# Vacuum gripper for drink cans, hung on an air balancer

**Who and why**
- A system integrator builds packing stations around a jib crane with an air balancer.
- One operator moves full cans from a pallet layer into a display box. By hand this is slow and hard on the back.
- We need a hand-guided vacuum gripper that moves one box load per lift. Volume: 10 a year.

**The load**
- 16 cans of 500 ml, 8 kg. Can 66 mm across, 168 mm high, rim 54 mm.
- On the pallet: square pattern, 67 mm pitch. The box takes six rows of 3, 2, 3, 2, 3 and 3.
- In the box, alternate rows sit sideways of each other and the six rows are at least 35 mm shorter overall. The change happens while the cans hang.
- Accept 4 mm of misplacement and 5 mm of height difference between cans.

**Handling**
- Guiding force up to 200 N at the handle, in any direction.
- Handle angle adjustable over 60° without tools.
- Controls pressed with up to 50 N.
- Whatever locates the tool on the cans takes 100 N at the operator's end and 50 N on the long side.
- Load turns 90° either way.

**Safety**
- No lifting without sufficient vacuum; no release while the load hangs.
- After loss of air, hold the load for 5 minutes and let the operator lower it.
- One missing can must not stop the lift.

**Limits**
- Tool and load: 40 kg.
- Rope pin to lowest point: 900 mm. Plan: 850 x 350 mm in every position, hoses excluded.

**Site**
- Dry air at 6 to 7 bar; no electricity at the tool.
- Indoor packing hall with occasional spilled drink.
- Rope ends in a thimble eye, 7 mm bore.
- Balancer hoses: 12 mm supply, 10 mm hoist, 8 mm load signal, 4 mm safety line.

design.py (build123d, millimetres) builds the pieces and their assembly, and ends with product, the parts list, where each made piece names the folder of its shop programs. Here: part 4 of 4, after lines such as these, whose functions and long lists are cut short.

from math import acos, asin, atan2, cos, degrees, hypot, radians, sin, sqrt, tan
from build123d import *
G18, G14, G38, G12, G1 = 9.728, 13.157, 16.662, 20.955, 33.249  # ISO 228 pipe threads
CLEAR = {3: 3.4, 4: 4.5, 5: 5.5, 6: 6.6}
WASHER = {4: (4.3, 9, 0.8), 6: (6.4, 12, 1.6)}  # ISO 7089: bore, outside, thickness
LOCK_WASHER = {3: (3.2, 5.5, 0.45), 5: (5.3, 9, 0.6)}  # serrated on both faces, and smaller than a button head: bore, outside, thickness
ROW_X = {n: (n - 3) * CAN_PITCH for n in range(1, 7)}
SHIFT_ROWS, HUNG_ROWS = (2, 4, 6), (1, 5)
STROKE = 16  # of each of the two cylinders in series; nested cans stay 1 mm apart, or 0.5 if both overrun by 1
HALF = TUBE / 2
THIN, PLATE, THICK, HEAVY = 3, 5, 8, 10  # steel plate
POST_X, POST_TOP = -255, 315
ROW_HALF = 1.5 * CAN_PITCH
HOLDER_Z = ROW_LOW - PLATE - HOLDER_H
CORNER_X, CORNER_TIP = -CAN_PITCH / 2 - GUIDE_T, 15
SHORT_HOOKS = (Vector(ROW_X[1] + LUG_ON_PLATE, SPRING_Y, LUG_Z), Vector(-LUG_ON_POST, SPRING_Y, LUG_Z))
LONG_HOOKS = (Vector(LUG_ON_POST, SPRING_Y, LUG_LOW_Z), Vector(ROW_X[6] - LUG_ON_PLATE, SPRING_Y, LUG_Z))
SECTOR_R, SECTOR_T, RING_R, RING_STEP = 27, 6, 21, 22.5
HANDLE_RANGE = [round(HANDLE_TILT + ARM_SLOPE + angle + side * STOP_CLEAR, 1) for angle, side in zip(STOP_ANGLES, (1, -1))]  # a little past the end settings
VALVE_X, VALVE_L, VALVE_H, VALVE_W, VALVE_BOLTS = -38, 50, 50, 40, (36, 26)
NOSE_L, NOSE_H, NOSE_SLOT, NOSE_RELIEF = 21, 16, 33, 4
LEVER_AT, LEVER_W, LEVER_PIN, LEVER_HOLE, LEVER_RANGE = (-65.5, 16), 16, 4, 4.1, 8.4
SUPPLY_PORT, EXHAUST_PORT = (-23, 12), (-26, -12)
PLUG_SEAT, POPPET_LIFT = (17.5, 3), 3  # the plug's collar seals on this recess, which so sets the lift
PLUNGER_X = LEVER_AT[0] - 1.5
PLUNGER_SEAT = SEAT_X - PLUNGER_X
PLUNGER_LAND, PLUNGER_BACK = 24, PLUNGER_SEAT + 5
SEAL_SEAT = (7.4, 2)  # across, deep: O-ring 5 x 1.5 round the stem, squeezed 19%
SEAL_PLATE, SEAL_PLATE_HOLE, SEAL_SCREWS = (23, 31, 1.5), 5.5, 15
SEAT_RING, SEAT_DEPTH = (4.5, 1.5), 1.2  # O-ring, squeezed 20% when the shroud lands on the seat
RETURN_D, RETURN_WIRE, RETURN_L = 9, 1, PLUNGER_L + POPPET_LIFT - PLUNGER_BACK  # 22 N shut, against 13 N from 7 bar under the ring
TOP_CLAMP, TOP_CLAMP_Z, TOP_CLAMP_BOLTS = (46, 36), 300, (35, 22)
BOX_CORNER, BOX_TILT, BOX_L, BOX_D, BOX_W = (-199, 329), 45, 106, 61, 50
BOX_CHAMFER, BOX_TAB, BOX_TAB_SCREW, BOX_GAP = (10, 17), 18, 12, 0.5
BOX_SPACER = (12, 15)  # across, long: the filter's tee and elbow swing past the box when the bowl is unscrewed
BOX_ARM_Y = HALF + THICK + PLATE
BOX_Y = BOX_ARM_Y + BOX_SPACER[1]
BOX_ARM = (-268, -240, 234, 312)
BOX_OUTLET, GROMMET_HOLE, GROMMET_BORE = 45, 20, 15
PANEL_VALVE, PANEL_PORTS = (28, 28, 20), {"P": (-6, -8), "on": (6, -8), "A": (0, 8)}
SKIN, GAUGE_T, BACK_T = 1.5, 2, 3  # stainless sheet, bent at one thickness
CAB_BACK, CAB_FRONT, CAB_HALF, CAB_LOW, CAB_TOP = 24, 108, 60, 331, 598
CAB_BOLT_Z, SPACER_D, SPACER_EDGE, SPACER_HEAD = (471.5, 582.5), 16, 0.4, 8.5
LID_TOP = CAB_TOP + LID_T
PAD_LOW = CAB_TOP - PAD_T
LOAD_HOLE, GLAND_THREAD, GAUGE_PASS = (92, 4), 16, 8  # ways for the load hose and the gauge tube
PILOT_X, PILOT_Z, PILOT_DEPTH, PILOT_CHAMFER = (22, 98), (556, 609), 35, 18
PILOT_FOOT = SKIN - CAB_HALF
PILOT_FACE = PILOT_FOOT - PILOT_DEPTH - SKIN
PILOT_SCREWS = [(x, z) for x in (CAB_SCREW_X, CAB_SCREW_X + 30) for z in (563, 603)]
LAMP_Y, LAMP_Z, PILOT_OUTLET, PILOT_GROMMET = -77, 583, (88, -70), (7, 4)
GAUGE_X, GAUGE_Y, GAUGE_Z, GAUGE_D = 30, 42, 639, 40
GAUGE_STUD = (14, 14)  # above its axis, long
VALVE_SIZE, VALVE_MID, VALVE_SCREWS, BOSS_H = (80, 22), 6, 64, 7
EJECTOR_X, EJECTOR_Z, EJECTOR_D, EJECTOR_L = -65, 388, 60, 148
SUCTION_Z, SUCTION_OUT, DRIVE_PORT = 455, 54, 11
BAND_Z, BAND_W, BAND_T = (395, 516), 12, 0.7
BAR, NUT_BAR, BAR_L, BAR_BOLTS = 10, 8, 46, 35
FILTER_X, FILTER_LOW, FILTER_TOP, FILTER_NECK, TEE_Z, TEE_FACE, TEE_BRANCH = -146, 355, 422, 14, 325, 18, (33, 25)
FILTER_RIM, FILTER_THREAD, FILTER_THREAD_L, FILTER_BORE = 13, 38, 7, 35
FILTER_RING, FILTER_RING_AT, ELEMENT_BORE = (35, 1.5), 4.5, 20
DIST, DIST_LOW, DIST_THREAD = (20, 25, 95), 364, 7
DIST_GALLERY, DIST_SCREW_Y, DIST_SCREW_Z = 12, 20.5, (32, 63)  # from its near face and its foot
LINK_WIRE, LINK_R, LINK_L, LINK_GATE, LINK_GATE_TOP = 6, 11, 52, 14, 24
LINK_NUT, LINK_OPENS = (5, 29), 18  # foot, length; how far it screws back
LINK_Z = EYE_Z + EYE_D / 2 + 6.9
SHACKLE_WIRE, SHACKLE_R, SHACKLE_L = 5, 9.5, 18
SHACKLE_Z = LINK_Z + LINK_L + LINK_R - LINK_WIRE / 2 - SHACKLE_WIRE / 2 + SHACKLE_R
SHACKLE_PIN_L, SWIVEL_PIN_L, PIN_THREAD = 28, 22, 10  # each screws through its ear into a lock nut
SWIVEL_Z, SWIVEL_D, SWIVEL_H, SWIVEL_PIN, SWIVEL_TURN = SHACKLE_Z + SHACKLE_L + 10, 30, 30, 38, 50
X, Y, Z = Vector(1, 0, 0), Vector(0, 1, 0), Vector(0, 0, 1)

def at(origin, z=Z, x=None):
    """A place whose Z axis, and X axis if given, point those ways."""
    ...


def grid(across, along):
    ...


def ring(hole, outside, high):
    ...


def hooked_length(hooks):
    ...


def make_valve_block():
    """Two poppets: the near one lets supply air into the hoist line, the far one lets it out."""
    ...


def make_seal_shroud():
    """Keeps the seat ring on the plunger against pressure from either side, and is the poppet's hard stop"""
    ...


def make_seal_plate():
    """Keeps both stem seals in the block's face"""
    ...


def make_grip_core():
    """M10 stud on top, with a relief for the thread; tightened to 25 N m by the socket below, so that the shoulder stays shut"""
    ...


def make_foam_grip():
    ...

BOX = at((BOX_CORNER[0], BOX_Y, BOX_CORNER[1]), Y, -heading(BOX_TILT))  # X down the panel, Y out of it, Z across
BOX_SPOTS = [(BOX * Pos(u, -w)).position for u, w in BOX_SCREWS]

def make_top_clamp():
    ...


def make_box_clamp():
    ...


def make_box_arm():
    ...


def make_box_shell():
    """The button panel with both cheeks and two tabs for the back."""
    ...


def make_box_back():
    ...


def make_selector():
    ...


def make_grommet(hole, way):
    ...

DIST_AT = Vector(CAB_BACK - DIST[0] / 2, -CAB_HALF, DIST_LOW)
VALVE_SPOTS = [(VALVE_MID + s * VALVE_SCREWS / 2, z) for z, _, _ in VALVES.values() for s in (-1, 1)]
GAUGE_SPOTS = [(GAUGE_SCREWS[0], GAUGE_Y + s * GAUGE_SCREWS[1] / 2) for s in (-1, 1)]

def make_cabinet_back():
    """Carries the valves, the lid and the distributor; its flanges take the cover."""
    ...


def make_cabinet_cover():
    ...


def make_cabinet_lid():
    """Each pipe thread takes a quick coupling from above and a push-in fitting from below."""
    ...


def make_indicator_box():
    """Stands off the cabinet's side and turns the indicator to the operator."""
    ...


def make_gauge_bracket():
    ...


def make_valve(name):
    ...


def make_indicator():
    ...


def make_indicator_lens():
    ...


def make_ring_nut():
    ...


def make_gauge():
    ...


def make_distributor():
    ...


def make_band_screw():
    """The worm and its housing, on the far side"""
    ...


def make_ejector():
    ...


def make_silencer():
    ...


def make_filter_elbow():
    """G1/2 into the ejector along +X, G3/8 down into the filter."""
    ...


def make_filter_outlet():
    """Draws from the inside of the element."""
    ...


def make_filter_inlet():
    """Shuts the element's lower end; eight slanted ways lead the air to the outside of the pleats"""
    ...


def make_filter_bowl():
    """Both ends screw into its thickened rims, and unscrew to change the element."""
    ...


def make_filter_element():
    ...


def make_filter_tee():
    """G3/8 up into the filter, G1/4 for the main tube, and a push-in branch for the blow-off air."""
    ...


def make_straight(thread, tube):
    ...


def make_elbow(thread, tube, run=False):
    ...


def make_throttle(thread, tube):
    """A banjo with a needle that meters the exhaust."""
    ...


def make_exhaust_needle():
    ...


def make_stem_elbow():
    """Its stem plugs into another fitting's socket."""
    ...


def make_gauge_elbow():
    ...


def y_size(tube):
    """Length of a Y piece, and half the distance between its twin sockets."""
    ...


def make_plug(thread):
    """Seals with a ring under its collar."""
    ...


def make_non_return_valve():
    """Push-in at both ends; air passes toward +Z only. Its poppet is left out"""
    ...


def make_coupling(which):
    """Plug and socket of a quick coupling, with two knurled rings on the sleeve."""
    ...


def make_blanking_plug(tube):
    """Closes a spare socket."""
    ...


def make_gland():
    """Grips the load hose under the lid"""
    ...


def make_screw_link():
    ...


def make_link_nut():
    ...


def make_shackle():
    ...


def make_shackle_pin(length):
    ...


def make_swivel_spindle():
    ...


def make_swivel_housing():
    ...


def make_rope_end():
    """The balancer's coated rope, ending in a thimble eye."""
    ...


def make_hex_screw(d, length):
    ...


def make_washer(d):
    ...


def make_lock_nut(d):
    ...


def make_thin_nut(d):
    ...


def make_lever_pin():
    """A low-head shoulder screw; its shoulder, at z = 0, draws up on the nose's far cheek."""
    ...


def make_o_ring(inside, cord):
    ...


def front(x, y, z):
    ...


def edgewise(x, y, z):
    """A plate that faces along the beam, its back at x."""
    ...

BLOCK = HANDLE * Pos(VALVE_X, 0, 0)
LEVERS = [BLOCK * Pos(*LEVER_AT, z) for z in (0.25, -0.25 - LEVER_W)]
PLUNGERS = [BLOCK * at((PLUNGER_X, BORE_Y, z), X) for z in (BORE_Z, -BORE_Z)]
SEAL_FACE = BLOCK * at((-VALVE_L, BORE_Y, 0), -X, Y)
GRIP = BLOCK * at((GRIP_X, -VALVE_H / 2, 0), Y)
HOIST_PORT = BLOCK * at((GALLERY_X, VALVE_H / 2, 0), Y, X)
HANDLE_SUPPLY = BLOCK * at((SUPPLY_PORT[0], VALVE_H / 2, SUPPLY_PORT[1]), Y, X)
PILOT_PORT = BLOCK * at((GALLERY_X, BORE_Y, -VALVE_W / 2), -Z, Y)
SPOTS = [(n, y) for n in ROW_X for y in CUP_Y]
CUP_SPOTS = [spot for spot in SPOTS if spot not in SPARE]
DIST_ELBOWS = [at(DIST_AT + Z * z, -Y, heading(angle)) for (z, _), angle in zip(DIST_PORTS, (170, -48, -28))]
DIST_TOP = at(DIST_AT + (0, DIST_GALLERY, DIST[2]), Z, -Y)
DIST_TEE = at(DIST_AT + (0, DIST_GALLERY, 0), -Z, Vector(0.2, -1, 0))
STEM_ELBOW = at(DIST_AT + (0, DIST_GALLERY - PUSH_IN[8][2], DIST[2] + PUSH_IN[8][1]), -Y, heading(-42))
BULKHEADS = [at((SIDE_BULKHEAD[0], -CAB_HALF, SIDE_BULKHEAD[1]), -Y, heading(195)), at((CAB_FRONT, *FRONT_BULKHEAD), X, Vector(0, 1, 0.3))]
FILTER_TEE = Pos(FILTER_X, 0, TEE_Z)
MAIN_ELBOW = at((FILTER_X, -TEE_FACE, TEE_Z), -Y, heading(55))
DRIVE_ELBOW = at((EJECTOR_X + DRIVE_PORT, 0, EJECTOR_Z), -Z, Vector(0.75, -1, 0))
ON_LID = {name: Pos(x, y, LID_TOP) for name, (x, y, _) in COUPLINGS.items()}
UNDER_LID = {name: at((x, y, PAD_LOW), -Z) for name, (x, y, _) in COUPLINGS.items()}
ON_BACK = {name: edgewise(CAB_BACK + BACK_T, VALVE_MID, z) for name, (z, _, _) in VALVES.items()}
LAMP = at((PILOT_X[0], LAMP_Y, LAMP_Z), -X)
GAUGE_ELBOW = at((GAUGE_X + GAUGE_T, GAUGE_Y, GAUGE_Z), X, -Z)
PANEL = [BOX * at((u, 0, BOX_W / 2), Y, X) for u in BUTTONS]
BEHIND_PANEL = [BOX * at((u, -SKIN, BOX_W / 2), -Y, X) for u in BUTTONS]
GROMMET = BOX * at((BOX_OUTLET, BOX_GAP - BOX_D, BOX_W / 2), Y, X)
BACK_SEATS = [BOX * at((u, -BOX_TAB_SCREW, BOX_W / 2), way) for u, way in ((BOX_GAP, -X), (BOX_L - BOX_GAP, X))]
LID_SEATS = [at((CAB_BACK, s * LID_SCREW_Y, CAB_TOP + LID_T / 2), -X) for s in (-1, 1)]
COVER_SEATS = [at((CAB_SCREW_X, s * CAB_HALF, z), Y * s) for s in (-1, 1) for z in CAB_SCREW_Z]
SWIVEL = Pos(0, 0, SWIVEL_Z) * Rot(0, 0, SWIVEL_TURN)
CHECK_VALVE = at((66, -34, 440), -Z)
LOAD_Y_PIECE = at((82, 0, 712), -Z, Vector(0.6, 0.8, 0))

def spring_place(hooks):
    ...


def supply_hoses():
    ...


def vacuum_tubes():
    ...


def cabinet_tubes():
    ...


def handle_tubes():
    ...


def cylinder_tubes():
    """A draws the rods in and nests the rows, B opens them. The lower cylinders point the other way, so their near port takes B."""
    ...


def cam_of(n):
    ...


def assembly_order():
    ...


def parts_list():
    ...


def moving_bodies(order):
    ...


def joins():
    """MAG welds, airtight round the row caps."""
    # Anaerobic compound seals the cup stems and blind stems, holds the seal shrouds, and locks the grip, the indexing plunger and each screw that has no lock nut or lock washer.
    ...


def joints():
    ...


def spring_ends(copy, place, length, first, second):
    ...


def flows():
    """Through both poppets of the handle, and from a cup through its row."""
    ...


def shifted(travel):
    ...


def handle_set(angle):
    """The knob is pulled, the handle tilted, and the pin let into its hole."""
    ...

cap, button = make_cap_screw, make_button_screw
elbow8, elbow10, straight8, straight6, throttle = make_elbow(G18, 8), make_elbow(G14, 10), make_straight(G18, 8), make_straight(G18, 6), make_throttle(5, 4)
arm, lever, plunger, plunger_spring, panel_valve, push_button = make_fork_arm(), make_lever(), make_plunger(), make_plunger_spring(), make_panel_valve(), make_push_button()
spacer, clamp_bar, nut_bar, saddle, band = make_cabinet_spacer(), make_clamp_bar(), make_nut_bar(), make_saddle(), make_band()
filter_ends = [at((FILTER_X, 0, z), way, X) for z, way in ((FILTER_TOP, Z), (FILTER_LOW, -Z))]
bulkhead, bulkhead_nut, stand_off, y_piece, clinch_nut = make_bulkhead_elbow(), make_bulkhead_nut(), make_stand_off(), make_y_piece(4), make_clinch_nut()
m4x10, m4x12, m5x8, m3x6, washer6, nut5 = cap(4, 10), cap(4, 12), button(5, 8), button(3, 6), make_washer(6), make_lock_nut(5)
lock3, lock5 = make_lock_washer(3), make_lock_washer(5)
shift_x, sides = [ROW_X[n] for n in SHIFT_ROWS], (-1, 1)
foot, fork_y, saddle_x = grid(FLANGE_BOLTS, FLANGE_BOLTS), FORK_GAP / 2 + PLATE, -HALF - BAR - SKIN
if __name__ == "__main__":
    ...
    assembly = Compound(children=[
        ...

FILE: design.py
        *[BLOCK * edgewise(PLATE, y, z) * make_hex_screw(5, 16) for y, z in grid(*VALVE_BOLTS)],  # Flange screw
        BLOCK * make_valve_block(),  # Valve block-1
        LEVERS[0] * lever,  # Up lever-1
        LEVERS[1] * lever,  # Down lever-1
        BLOCK * Pos(*LEVER_AT, -NOSE_SLOT / 2) * make_lever_pin(),  # Lever pin-1
        *[place * plunger for place in PLUNGERS],  # Plunger
        *[place * Pos(0, 0, SEAL_SEAT[1] / 2 - VALVE_L - PLUNGER_X) * make_o_ring(5, 1.5) for place in PLUNGERS],  # Stem seal
        SEAL_FACE * make_seal_plate(),  # Seal plate-1
        *[SEAL_FACE * Pos(s * SEAL_SCREWS / 2, 0, SEAL_PLATE[2]) * m3x6 for s in sides],  # Seal plate screw
        *[place * Pos(0, 0, PLUNGER_SEAT + SEAT_DEPTH / 2) * make_o_ring(*SEAT_RING) for place in PLUNGERS],  # Seat seal
        *[place * Pos(0, 0, PLUNGER_SEAT) * make_seal_shroud() for place in PLUNGERS],  # Seal shroud
        *[place * Pos(0, 0, PLUNGER_BACK) * plunger_spring for place in PLUNGERS],  # Plunger spring
        *[place * Pos(0, 0, -PLUNGER_X - PLUG_SEAT[1]) * make_plug(G14) for place in PLUNGERS],  # Valve plug
        PILOT_PORT * make_elbow(5, 4),  # Pilot elbow-1
        HOIST_PORT * make_throttle(G18, 6),  # Hoist throttle-1
        HANDLE_SUPPLY * make_elbow(5, 6),  # Handle elbow-1
        BLOCK * at((EXHAUST_PORT[0], VALVE_H / 2, EXHAUST_PORT[1]), Y) * make_exhaust_needle(),  # Exhaust needle-1
        GRIP * make_grip_core(),  # Grip core-1
        GRIP * make_foam_grip(),  # Foam grip-1
        front(POST_X, -HALF, TOP_CLAMP_Z) * make_top_clamp(),  # Top clamp-1
        front(POST_X, HALF + THICK, TOP_CLAMP_Z) * make_box_clamp(),  # Box clamp-1
        *[front(POST_X + x, -HALF - PLATE, TOP_CLAMP_Z + z) * button(4, 40) for x, z in grid(*TOP_CLAMP_BOLTS)],  # Top clamp screw
        front(BOX_ARM[0], BOX_ARM_Y, BOX_ARM[2]) * make_box_arm(),  # Box arm-1
        BOX * make_box_shell(),  # Box shell-1
        BOX * make_box_back(),  # Box back-1
        *[front(p.X, BOX_ARM_Y - PLATE, p.Z) * button(5, 30) for p in BOX_SPOTS],  # Box screw
        *[front(p.X, BOX_Y, p.Z) * ring(CLEAR[5], *BOX_SPACER) for p in BOX_SPOTS],  # Box spacer
        *[at(p + Y * SKIN, Y) * nut5 for p in BOX_SPOTS],  # Box nut
        *[place * lock3 for place in BACK_SEATS],  # Back lock washer
        *[place * Pos(0, 0, LOCK_WASHER[3][2]) * m3x6 for place in BACK_SEATS],  # Back screw
        *[BOX * at((u, -BOX_TAB_SCREW, BOX_W / 2), way) * clinch_nut for u, way in ((BOX_GAP + 2 * SKIN, X), (BOX_L - BOX_GAP - 2 * SKIN, -X))],  # Tab nut
        PANEL[0] * make_selector(),  # Selector-1
        PANEL[1] * push_button,  # Grip button-1
        PANEL[2] * push_button,  # Release button-1
        *[place * panel_valve for place in BEHIND_PANEL],  # Panel valve
        BEHIND_PANEL[2] * Pos(*PANEL_PORTS["P"], PANEL_VALVE[2] + 2) * make_blanking_plug(4),  # Supply plug-1
        GROMMET * make_grommet(GROMMET_HOLE, GROMMET_BORE),  # Grommet-1
        Pos() * make_cabinet_back(),  # Cabinet back-1
        Pos() * make_cabinet_cover(),  # Cabinet cover-1
        Pos(0, 0, CAB_TOP) * make_cabinet_lid(),  # Cabinet lid-1
        *[at((CAB_BACK, 0, z), -X) * spacer for z in CAB_BOLT_Z],  # Cabinet spacer
        *[edgewise(CAB_BACK + BACK_T, 0, z) * cap(5, 50) for z in CAB_BOLT_Z],  # Cabinet bolt
        *[at((-HALF, 0, z), -X) * nut5 for z in CAB_BOLT_Z],  # Cabinet nut
        *[place * lock5 for place in LID_SEATS],  # Lid lock washer
        *[place * Pos(0, 0, LOCK_WASHER[5][2]) * button(5, 14) for place in LID_SEATS],  # Lid screw
        *[place * lock3 for place in COVER_SEATS],  # Cover lock washer
        *[place * Pos(0, 0, LOCK_WASHER[3][2]) * m3x6 for place in COVER_SEATS],  # Cover screw
        ON_BACK["Vacuum sensing valve"] * make_valve("Vacuum sensing valve"),  # Vacuum sensing valve-1
        ON_BACK["Load sensing valve"] * make_valve("Load sensing valve"),  # Load sensing valve-1
        ON_BACK["Ejector valve"] * make_valve("Ejector valve"),  # Ejector valve-1
        ON_BACK["Lift enable valve"] * make_valve("Lift enable valve"),  # Lift enable valve-1
        ON_BACK["Supply manifold"] * make_valve("Supply manifold"),  # Supply manifold-1
        ON_BACK["Grip memory valve"] * make_valve("Grip memory valve"),  # Grip memory valve-1
        ON_BACK["Blow-off valve"] * make_valve("Blow-off valve"),  # Blow-off valve-1
        ON_BACK["Upper stage valve"] * make_valve("Upper stage valve"),  # Upper stage valve-1
        ON_BACK["Lower stage valve"] * make_valve("Lower stage valve"),  # Lower stage valve-1
        *[edgewise(CAB_BACK + BACK_T + VALVE_SIZE[1], y, z) * cap(3, 25) for y, z in VALVE_SPOTS],  # Valve screw
        ON_LID["supply"] * make_coupling("supply"),  # Supply coupling-1
        ON_LID["hoist"] * make_coupling("hoist"),  # Hoist coupling-1
        ON_LID["signal"] * make_coupling("signal"),  # Signal coupling-1
        UNDER_LID["supply"] * make_straight(G14, 8),  # Supply fitting-1
        UNDER_LID["hoist"] * straight6,  # Hoist fitting-1
        UNDER_LID["signal"] * make_straight(G18, 4),  # Signal fitting-1
        at((*LOAD_HOLE, PAD_LOW), -Z) * make_gland(),  # Load gland-1
        CHECK_VALVE * make_non_return_valve(),  # Non-return valve-1
        LOAD_Y_PIECE * Pos(-y_size(8)[1], 0, y_size(8)[0]) * make_blanking_plug(8),  # Test plug-1
        *[place * bulkhead for place in BULKHEADS],  # Bulkhead elbow
        *[place * Pos(0, 0, -SKIN - 4) * bulkhead_nut for place in BULKHEADS],  # Bulkhead nut
        Pos() * make_indicator_box(),  # Indicator box-1
        Pos(*PILOT_OUTLET, PILOT_Z[0]) * make_grommet(*PILOT_GROMMET),  # Indicator grommet-1
        *[front(x, PILOT_FOOT, z) * stand_off for x, z in PILOT_SCREWS],  # Stand-off
        *[front(x, PILOT_FACE, z) * m3x6 for x, z in PILOT_SCREWS],  # Indicator screw
        LAMP * make_indicator(),  # Indicator-1
        LAMP * make_indicator_lens(),  # Indicator lens-1
        LAMP * Pos(0, 0, -SKIN - 4) * make_ring_nut(),  # Indicator nut-1
        Pos(GAUGE_X, GAUGE_Y, LID_TOP) * make_gauge_bracket(),  # Gauge bracket-1
        *[Pos(x, y, LID_TOP + GAUGE_T) * button(4, 12) for x, y in GAUGE_SPOTS],  # Gauge screw
        at((GAUGE_X, GAUGE_Y, GAUGE_Z), -X, Z) * make_gauge(),  # Gauge-1
        edgewise(GAUGE_X + GAUGE_T, GAUGE_Y, GAUGE_Z + GAUGE_STUD[0]) * make_thin_nut(3),  # Gauge nut-1
        GAUGE_ELBOW * make_gauge_elbow(),  # Gauge elbow-1
        Pos(DIST_AT) * make_distributor(),  # Distributor-1
        *[at(DIST_AT + (-DIST[0] / 2, DIST_SCREW_Y, z), -X) * cap(4, 30) for z in DIST_SCREW_Z],  # Distributor screw
        *[at(DIST_AT + (DIST[0] / 2 + BACK_T, DIST_SCREW_Y, z), X) * make_lock_nut(4) for z in DIST_SCREW_Z],  # Distributor nut
        *[place * elbow10 for place in (DIST_ELBOWS[0], MAIN_ELBOW)],  # Main elbow
        *[place * elbow8 for place in (*DIST_ELBOWS[1:], DIST_TOP)],  # Distributor elbow
        STEM_ELBOW * make_stem_elbow(),  # Stem elbow-1
        DIST_TEE * make_elbow(G18, 8, run=True),  # Distributor tee-1
        *[edgewise(-HALF - BAR, 0, z) * clamp_bar for z in BAND_Z],  # Clamp bar
        *[edgewise(HALF, 0, z) * nut_bar for z in BAND_Z],  # Nut bar
        *[Pos(EJECTOR_X, 0, z) * saddle for z in BAND_Z],  # Saddle
        *[at((saddle_x, s * BAR_BOLTS / 2, z), -X) * make_washer(4) for z in BAND_Z for s in sides],  # Saddle washer
        *[at((saddle_x - WASHER[4][2], s * BAR_BOLTS / 2, z), -X) * cap(4, 50) for z in BAND_Z for s in sides],  # Saddle screw
        *[Pos(EJECTOR_X, 0, z) * band for z in BAND_Z],  # Band
        *[Pos(EJECTOR_X, EJECTOR_D / 2 + BAND_T, z) * make_band_screw() for z in BAND_Z],  # Band screw
        Pos(EJECTOR_X, 0, EJECTOR_Z) * make_ejector(),  # Ejector-1
        Pos(EJECTOR_X, 0, EJECTOR_Z + EJECTOR_L) * make_silencer(),  # Silencer-1
        DRIVE_ELBOW * elbow8,  # Drive elbow-1
        Pos(FILTER_X, 0, SUCTION_Z) * make_filter_elbow(),  # Filter elbow-1
        filter_ends[0] * make_filter_outlet(),  # Filter outlet-1
        filter_ends[1] * make_filter_inlet(),  # Filter inlet-1
        *[place * Pos(0, 0, -FILTER_RING_AT) * make_o_ring(*FILTER_RING) for place in filter_ends],  # Filter seal
        Pos(FILTER_X, 0, FILTER_LOW) * make_filter_bowl(),  # Filter bowl-1
        Pos(FILTER_X, 0, FILTER_LOW + FILTER_RIM) * make_filter_element(),  # Filter element-1
        FILTER_TEE * make_filter_tee(),  # Filter tee-1
        Pos(0, 0, LINK_Z) * make_screw_link(),  # Screw link-1
        Pos(0, -LINK_R, LINK_Z + LINK_NUT[0]) * make_link_nut(),  # Link nut-1
        Pos(0, 0, SHACKLE_Z) * make_shackle(),  # Shackle-1

        at((-SHACKLE_R - 2.6, 0, SHACKLE_Z + SHACKLE_L), -X) * make_shackle_pin(SHACKLE_PIN_L),  # Shackle pin-1
        Pos(0, 0, SWIVEL_Z) * make_swivel_spindle(),  # Swivel spindle-1
        SWIVEL * make_swivel_housing(),  # Swivel housing-1
        SWIVEL * at((-9, 0, SWIVEL_PIN), -X) * make_shackle_pin(SWIVEL_PIN_L),  # Swivel pin-1
        *[place * make_thin_nut(5) for place in (at((SHACKLE_R + 2.6, 0, SHACKLE_Z + SHACKLE_L), X), SWIVEL * at((9, 0, SWIVEL_PIN), X))],  # Pin nut
        SWIVEL * Pos(0, 0, SWIVEL_PIN) * make_rope_end(),  # Rope end-1
    ])

    order = assembly_order()
    product = {
        "name": "Vacuum can gripper",
        "yearly": 10,  # built to order
        "pieces": parts_list(),
        "bodies": moving_bodies(order),
        "joins": joins(),
        "joints": joints(),
        "stops": [{"joint": "handle", "at": HANDLE_RANGE[0], "between": ["Stop screw-1", "Fork arm-1"]},
                  {"joint": "handle", "at": HANDLE_RANGE[1], "between": ["Stop screw-2", "Fork arm-1"]}],
        "followers": [*({"joint": f"pitch {n}", "between": [cam_of(n), cam_of(n + 1 if n < 3 else n - 1)], "toward": 1} for n in (2, 1, 4, 5, 6)),
                      {"joint": "up poppet", "between": ["Plunger-1", "Up lever-1"], "toward": -1},
                      {"joint": "down poppet", "between": ["Plunger-2", "Down lever-1"], "toward": -1}],
        "springs": [spring_ends("Short spring-1", spring_place(SHORT_HOOKS), hooked_length(SHORT_HOOKS), "row 1", "frame"),
                    spring_ends("Long spring-1", spring_place(LONG_HOOKS), hooked_length(LONG_HOOKS), "frame", "carriage 6"),
                    *(spring_ends(f"Plunger spring-{k}", PLUNGERS[k - 1] * Pos(0, 0, PLUNGER_BACK), RETURN_L, f"{which} plunger", "handle")
                      for k, which in enumerate(("up", "down"), 1))],
        # Bore 20, rod 10: 141 N on the rod's side at 6 bar, 165 N at 7 bar. Opening the pitch against the springs takes 95 N of the piston's 188.
        "drives": [{"joint": f"{stage.lower()} shift {n}", "by": [f"{stage} cylinder-{k}", f"{stage} rod-{k}"][::way], "rated": 141, "peak": 165, "speed": 50}
                   for k, n in enumerate(SHIFT_ROWS, 1) for stage, way in (("Upper", -1), ("Lower", 1))],
        "tools": [{"on": f"Cup holder-{3 * n - 1}", "at": [x, 0, HOLDER_Z], "payload_kg": 1 if n in (2, 4) else 1.5} for n, x in ROW_X.items()],  # 8 kg
        # There are no electrics. The rails are air:
        #   supply, 6 to 7 bar, 200 l/min: red hose, supply coupling, supply manifold, and from it every valve's P
        #   ejector: grip button sets the grip memory, which opens the ejector valve (8 mm tube)
        #   vacuum, -60 kPa: cups, rows, distributor, filter, ejector; the gauge reads row 1, the sensing valve row 6
        #   indicator and lift enable: the vacuum sensing valve; with the grip off, the memory's B enables the lift
        #   hoist: lift enable valve, non-return valve, up poppet, hoist coupling; the down poppet exhausts through its needle (6 mm)
        #   parted hoist line: the thin hose pilots the balancer's check valve from the handle's gallery, so it shuts and holds the height
        #   lost supply: the hoist line stays charged, and the down lever still lowers the load. All 16 cups are covered, and the ejector's
        #     non-return valve and the blow-off valve shut in 0.8 l: at the leak test's 0.05 l/min, -60 kPa is still -28 after 5 minutes; a can needs -10
        #   load: the 8 mm hose brings the balancer's pressure to the load sensing valve, through a 0.5 mm restrictor at the balancer
        #   release: release button, load sensing valve (shut while the load hangs), blow-off valve, memory reset
        #   blow-off: 100 l/min leaves by the 16 orifices at under 0.2 bar, and drops the vacuum in 0.3 s
        #   cylinders: selector, upper and lower stage valve, Y pieces, twelve throttles (4 mm)
        "cables": supply_hoses() + vacuum_tubes() + cabinet_tubes() + handle_tubes() + cylinder_tubes(),
        "order": order,
        "show": [*handle_set(RING_STEP), {"move": {"down lever": 8}, "seconds": 0.4}, {"move": {"down lever": 0, "up lever": 8}, "seconds": 0.5},
                 {"move": {**shifted(STROKE), "up lever": 0}, "seconds": 1}, {"move": {"swivel": 60}, "seconds": 1},
                 {"move": {"down lever": 8}, "seconds": 0.4}, {"move": {**shifted(0), "down lever": 0}, "seconds": 1},
                 {"move": {"swivel": 0}, "seconds": 0.8}, *handle_set(0)],
        "carries": [{"on": [f"Cup holder-{SPOTS.index(spot) + 1}" for spot in CUP_SPOTS], "newtons": 80}],
        "stands": False,
        "mounted": ["Rope end-1"],
        "part_of": "air balancer on a jib crane",
        "spec": {"grams": 25000, "flows": flows(),
                 "loads": [{"on": "Grip core-1", "newtons": 200, "way": list(X)}, {"on": "Guide plate-5", "newtons": 50, "way": list(-Y), "at": [ROW_X[6], -ROW_HALF, 5]},
                           {"on": "Corner guide-1", "newtons": 100, "way": list(-X), "at": [ROW_X[1] + CORNER_X, 0, 5]}]},
    }
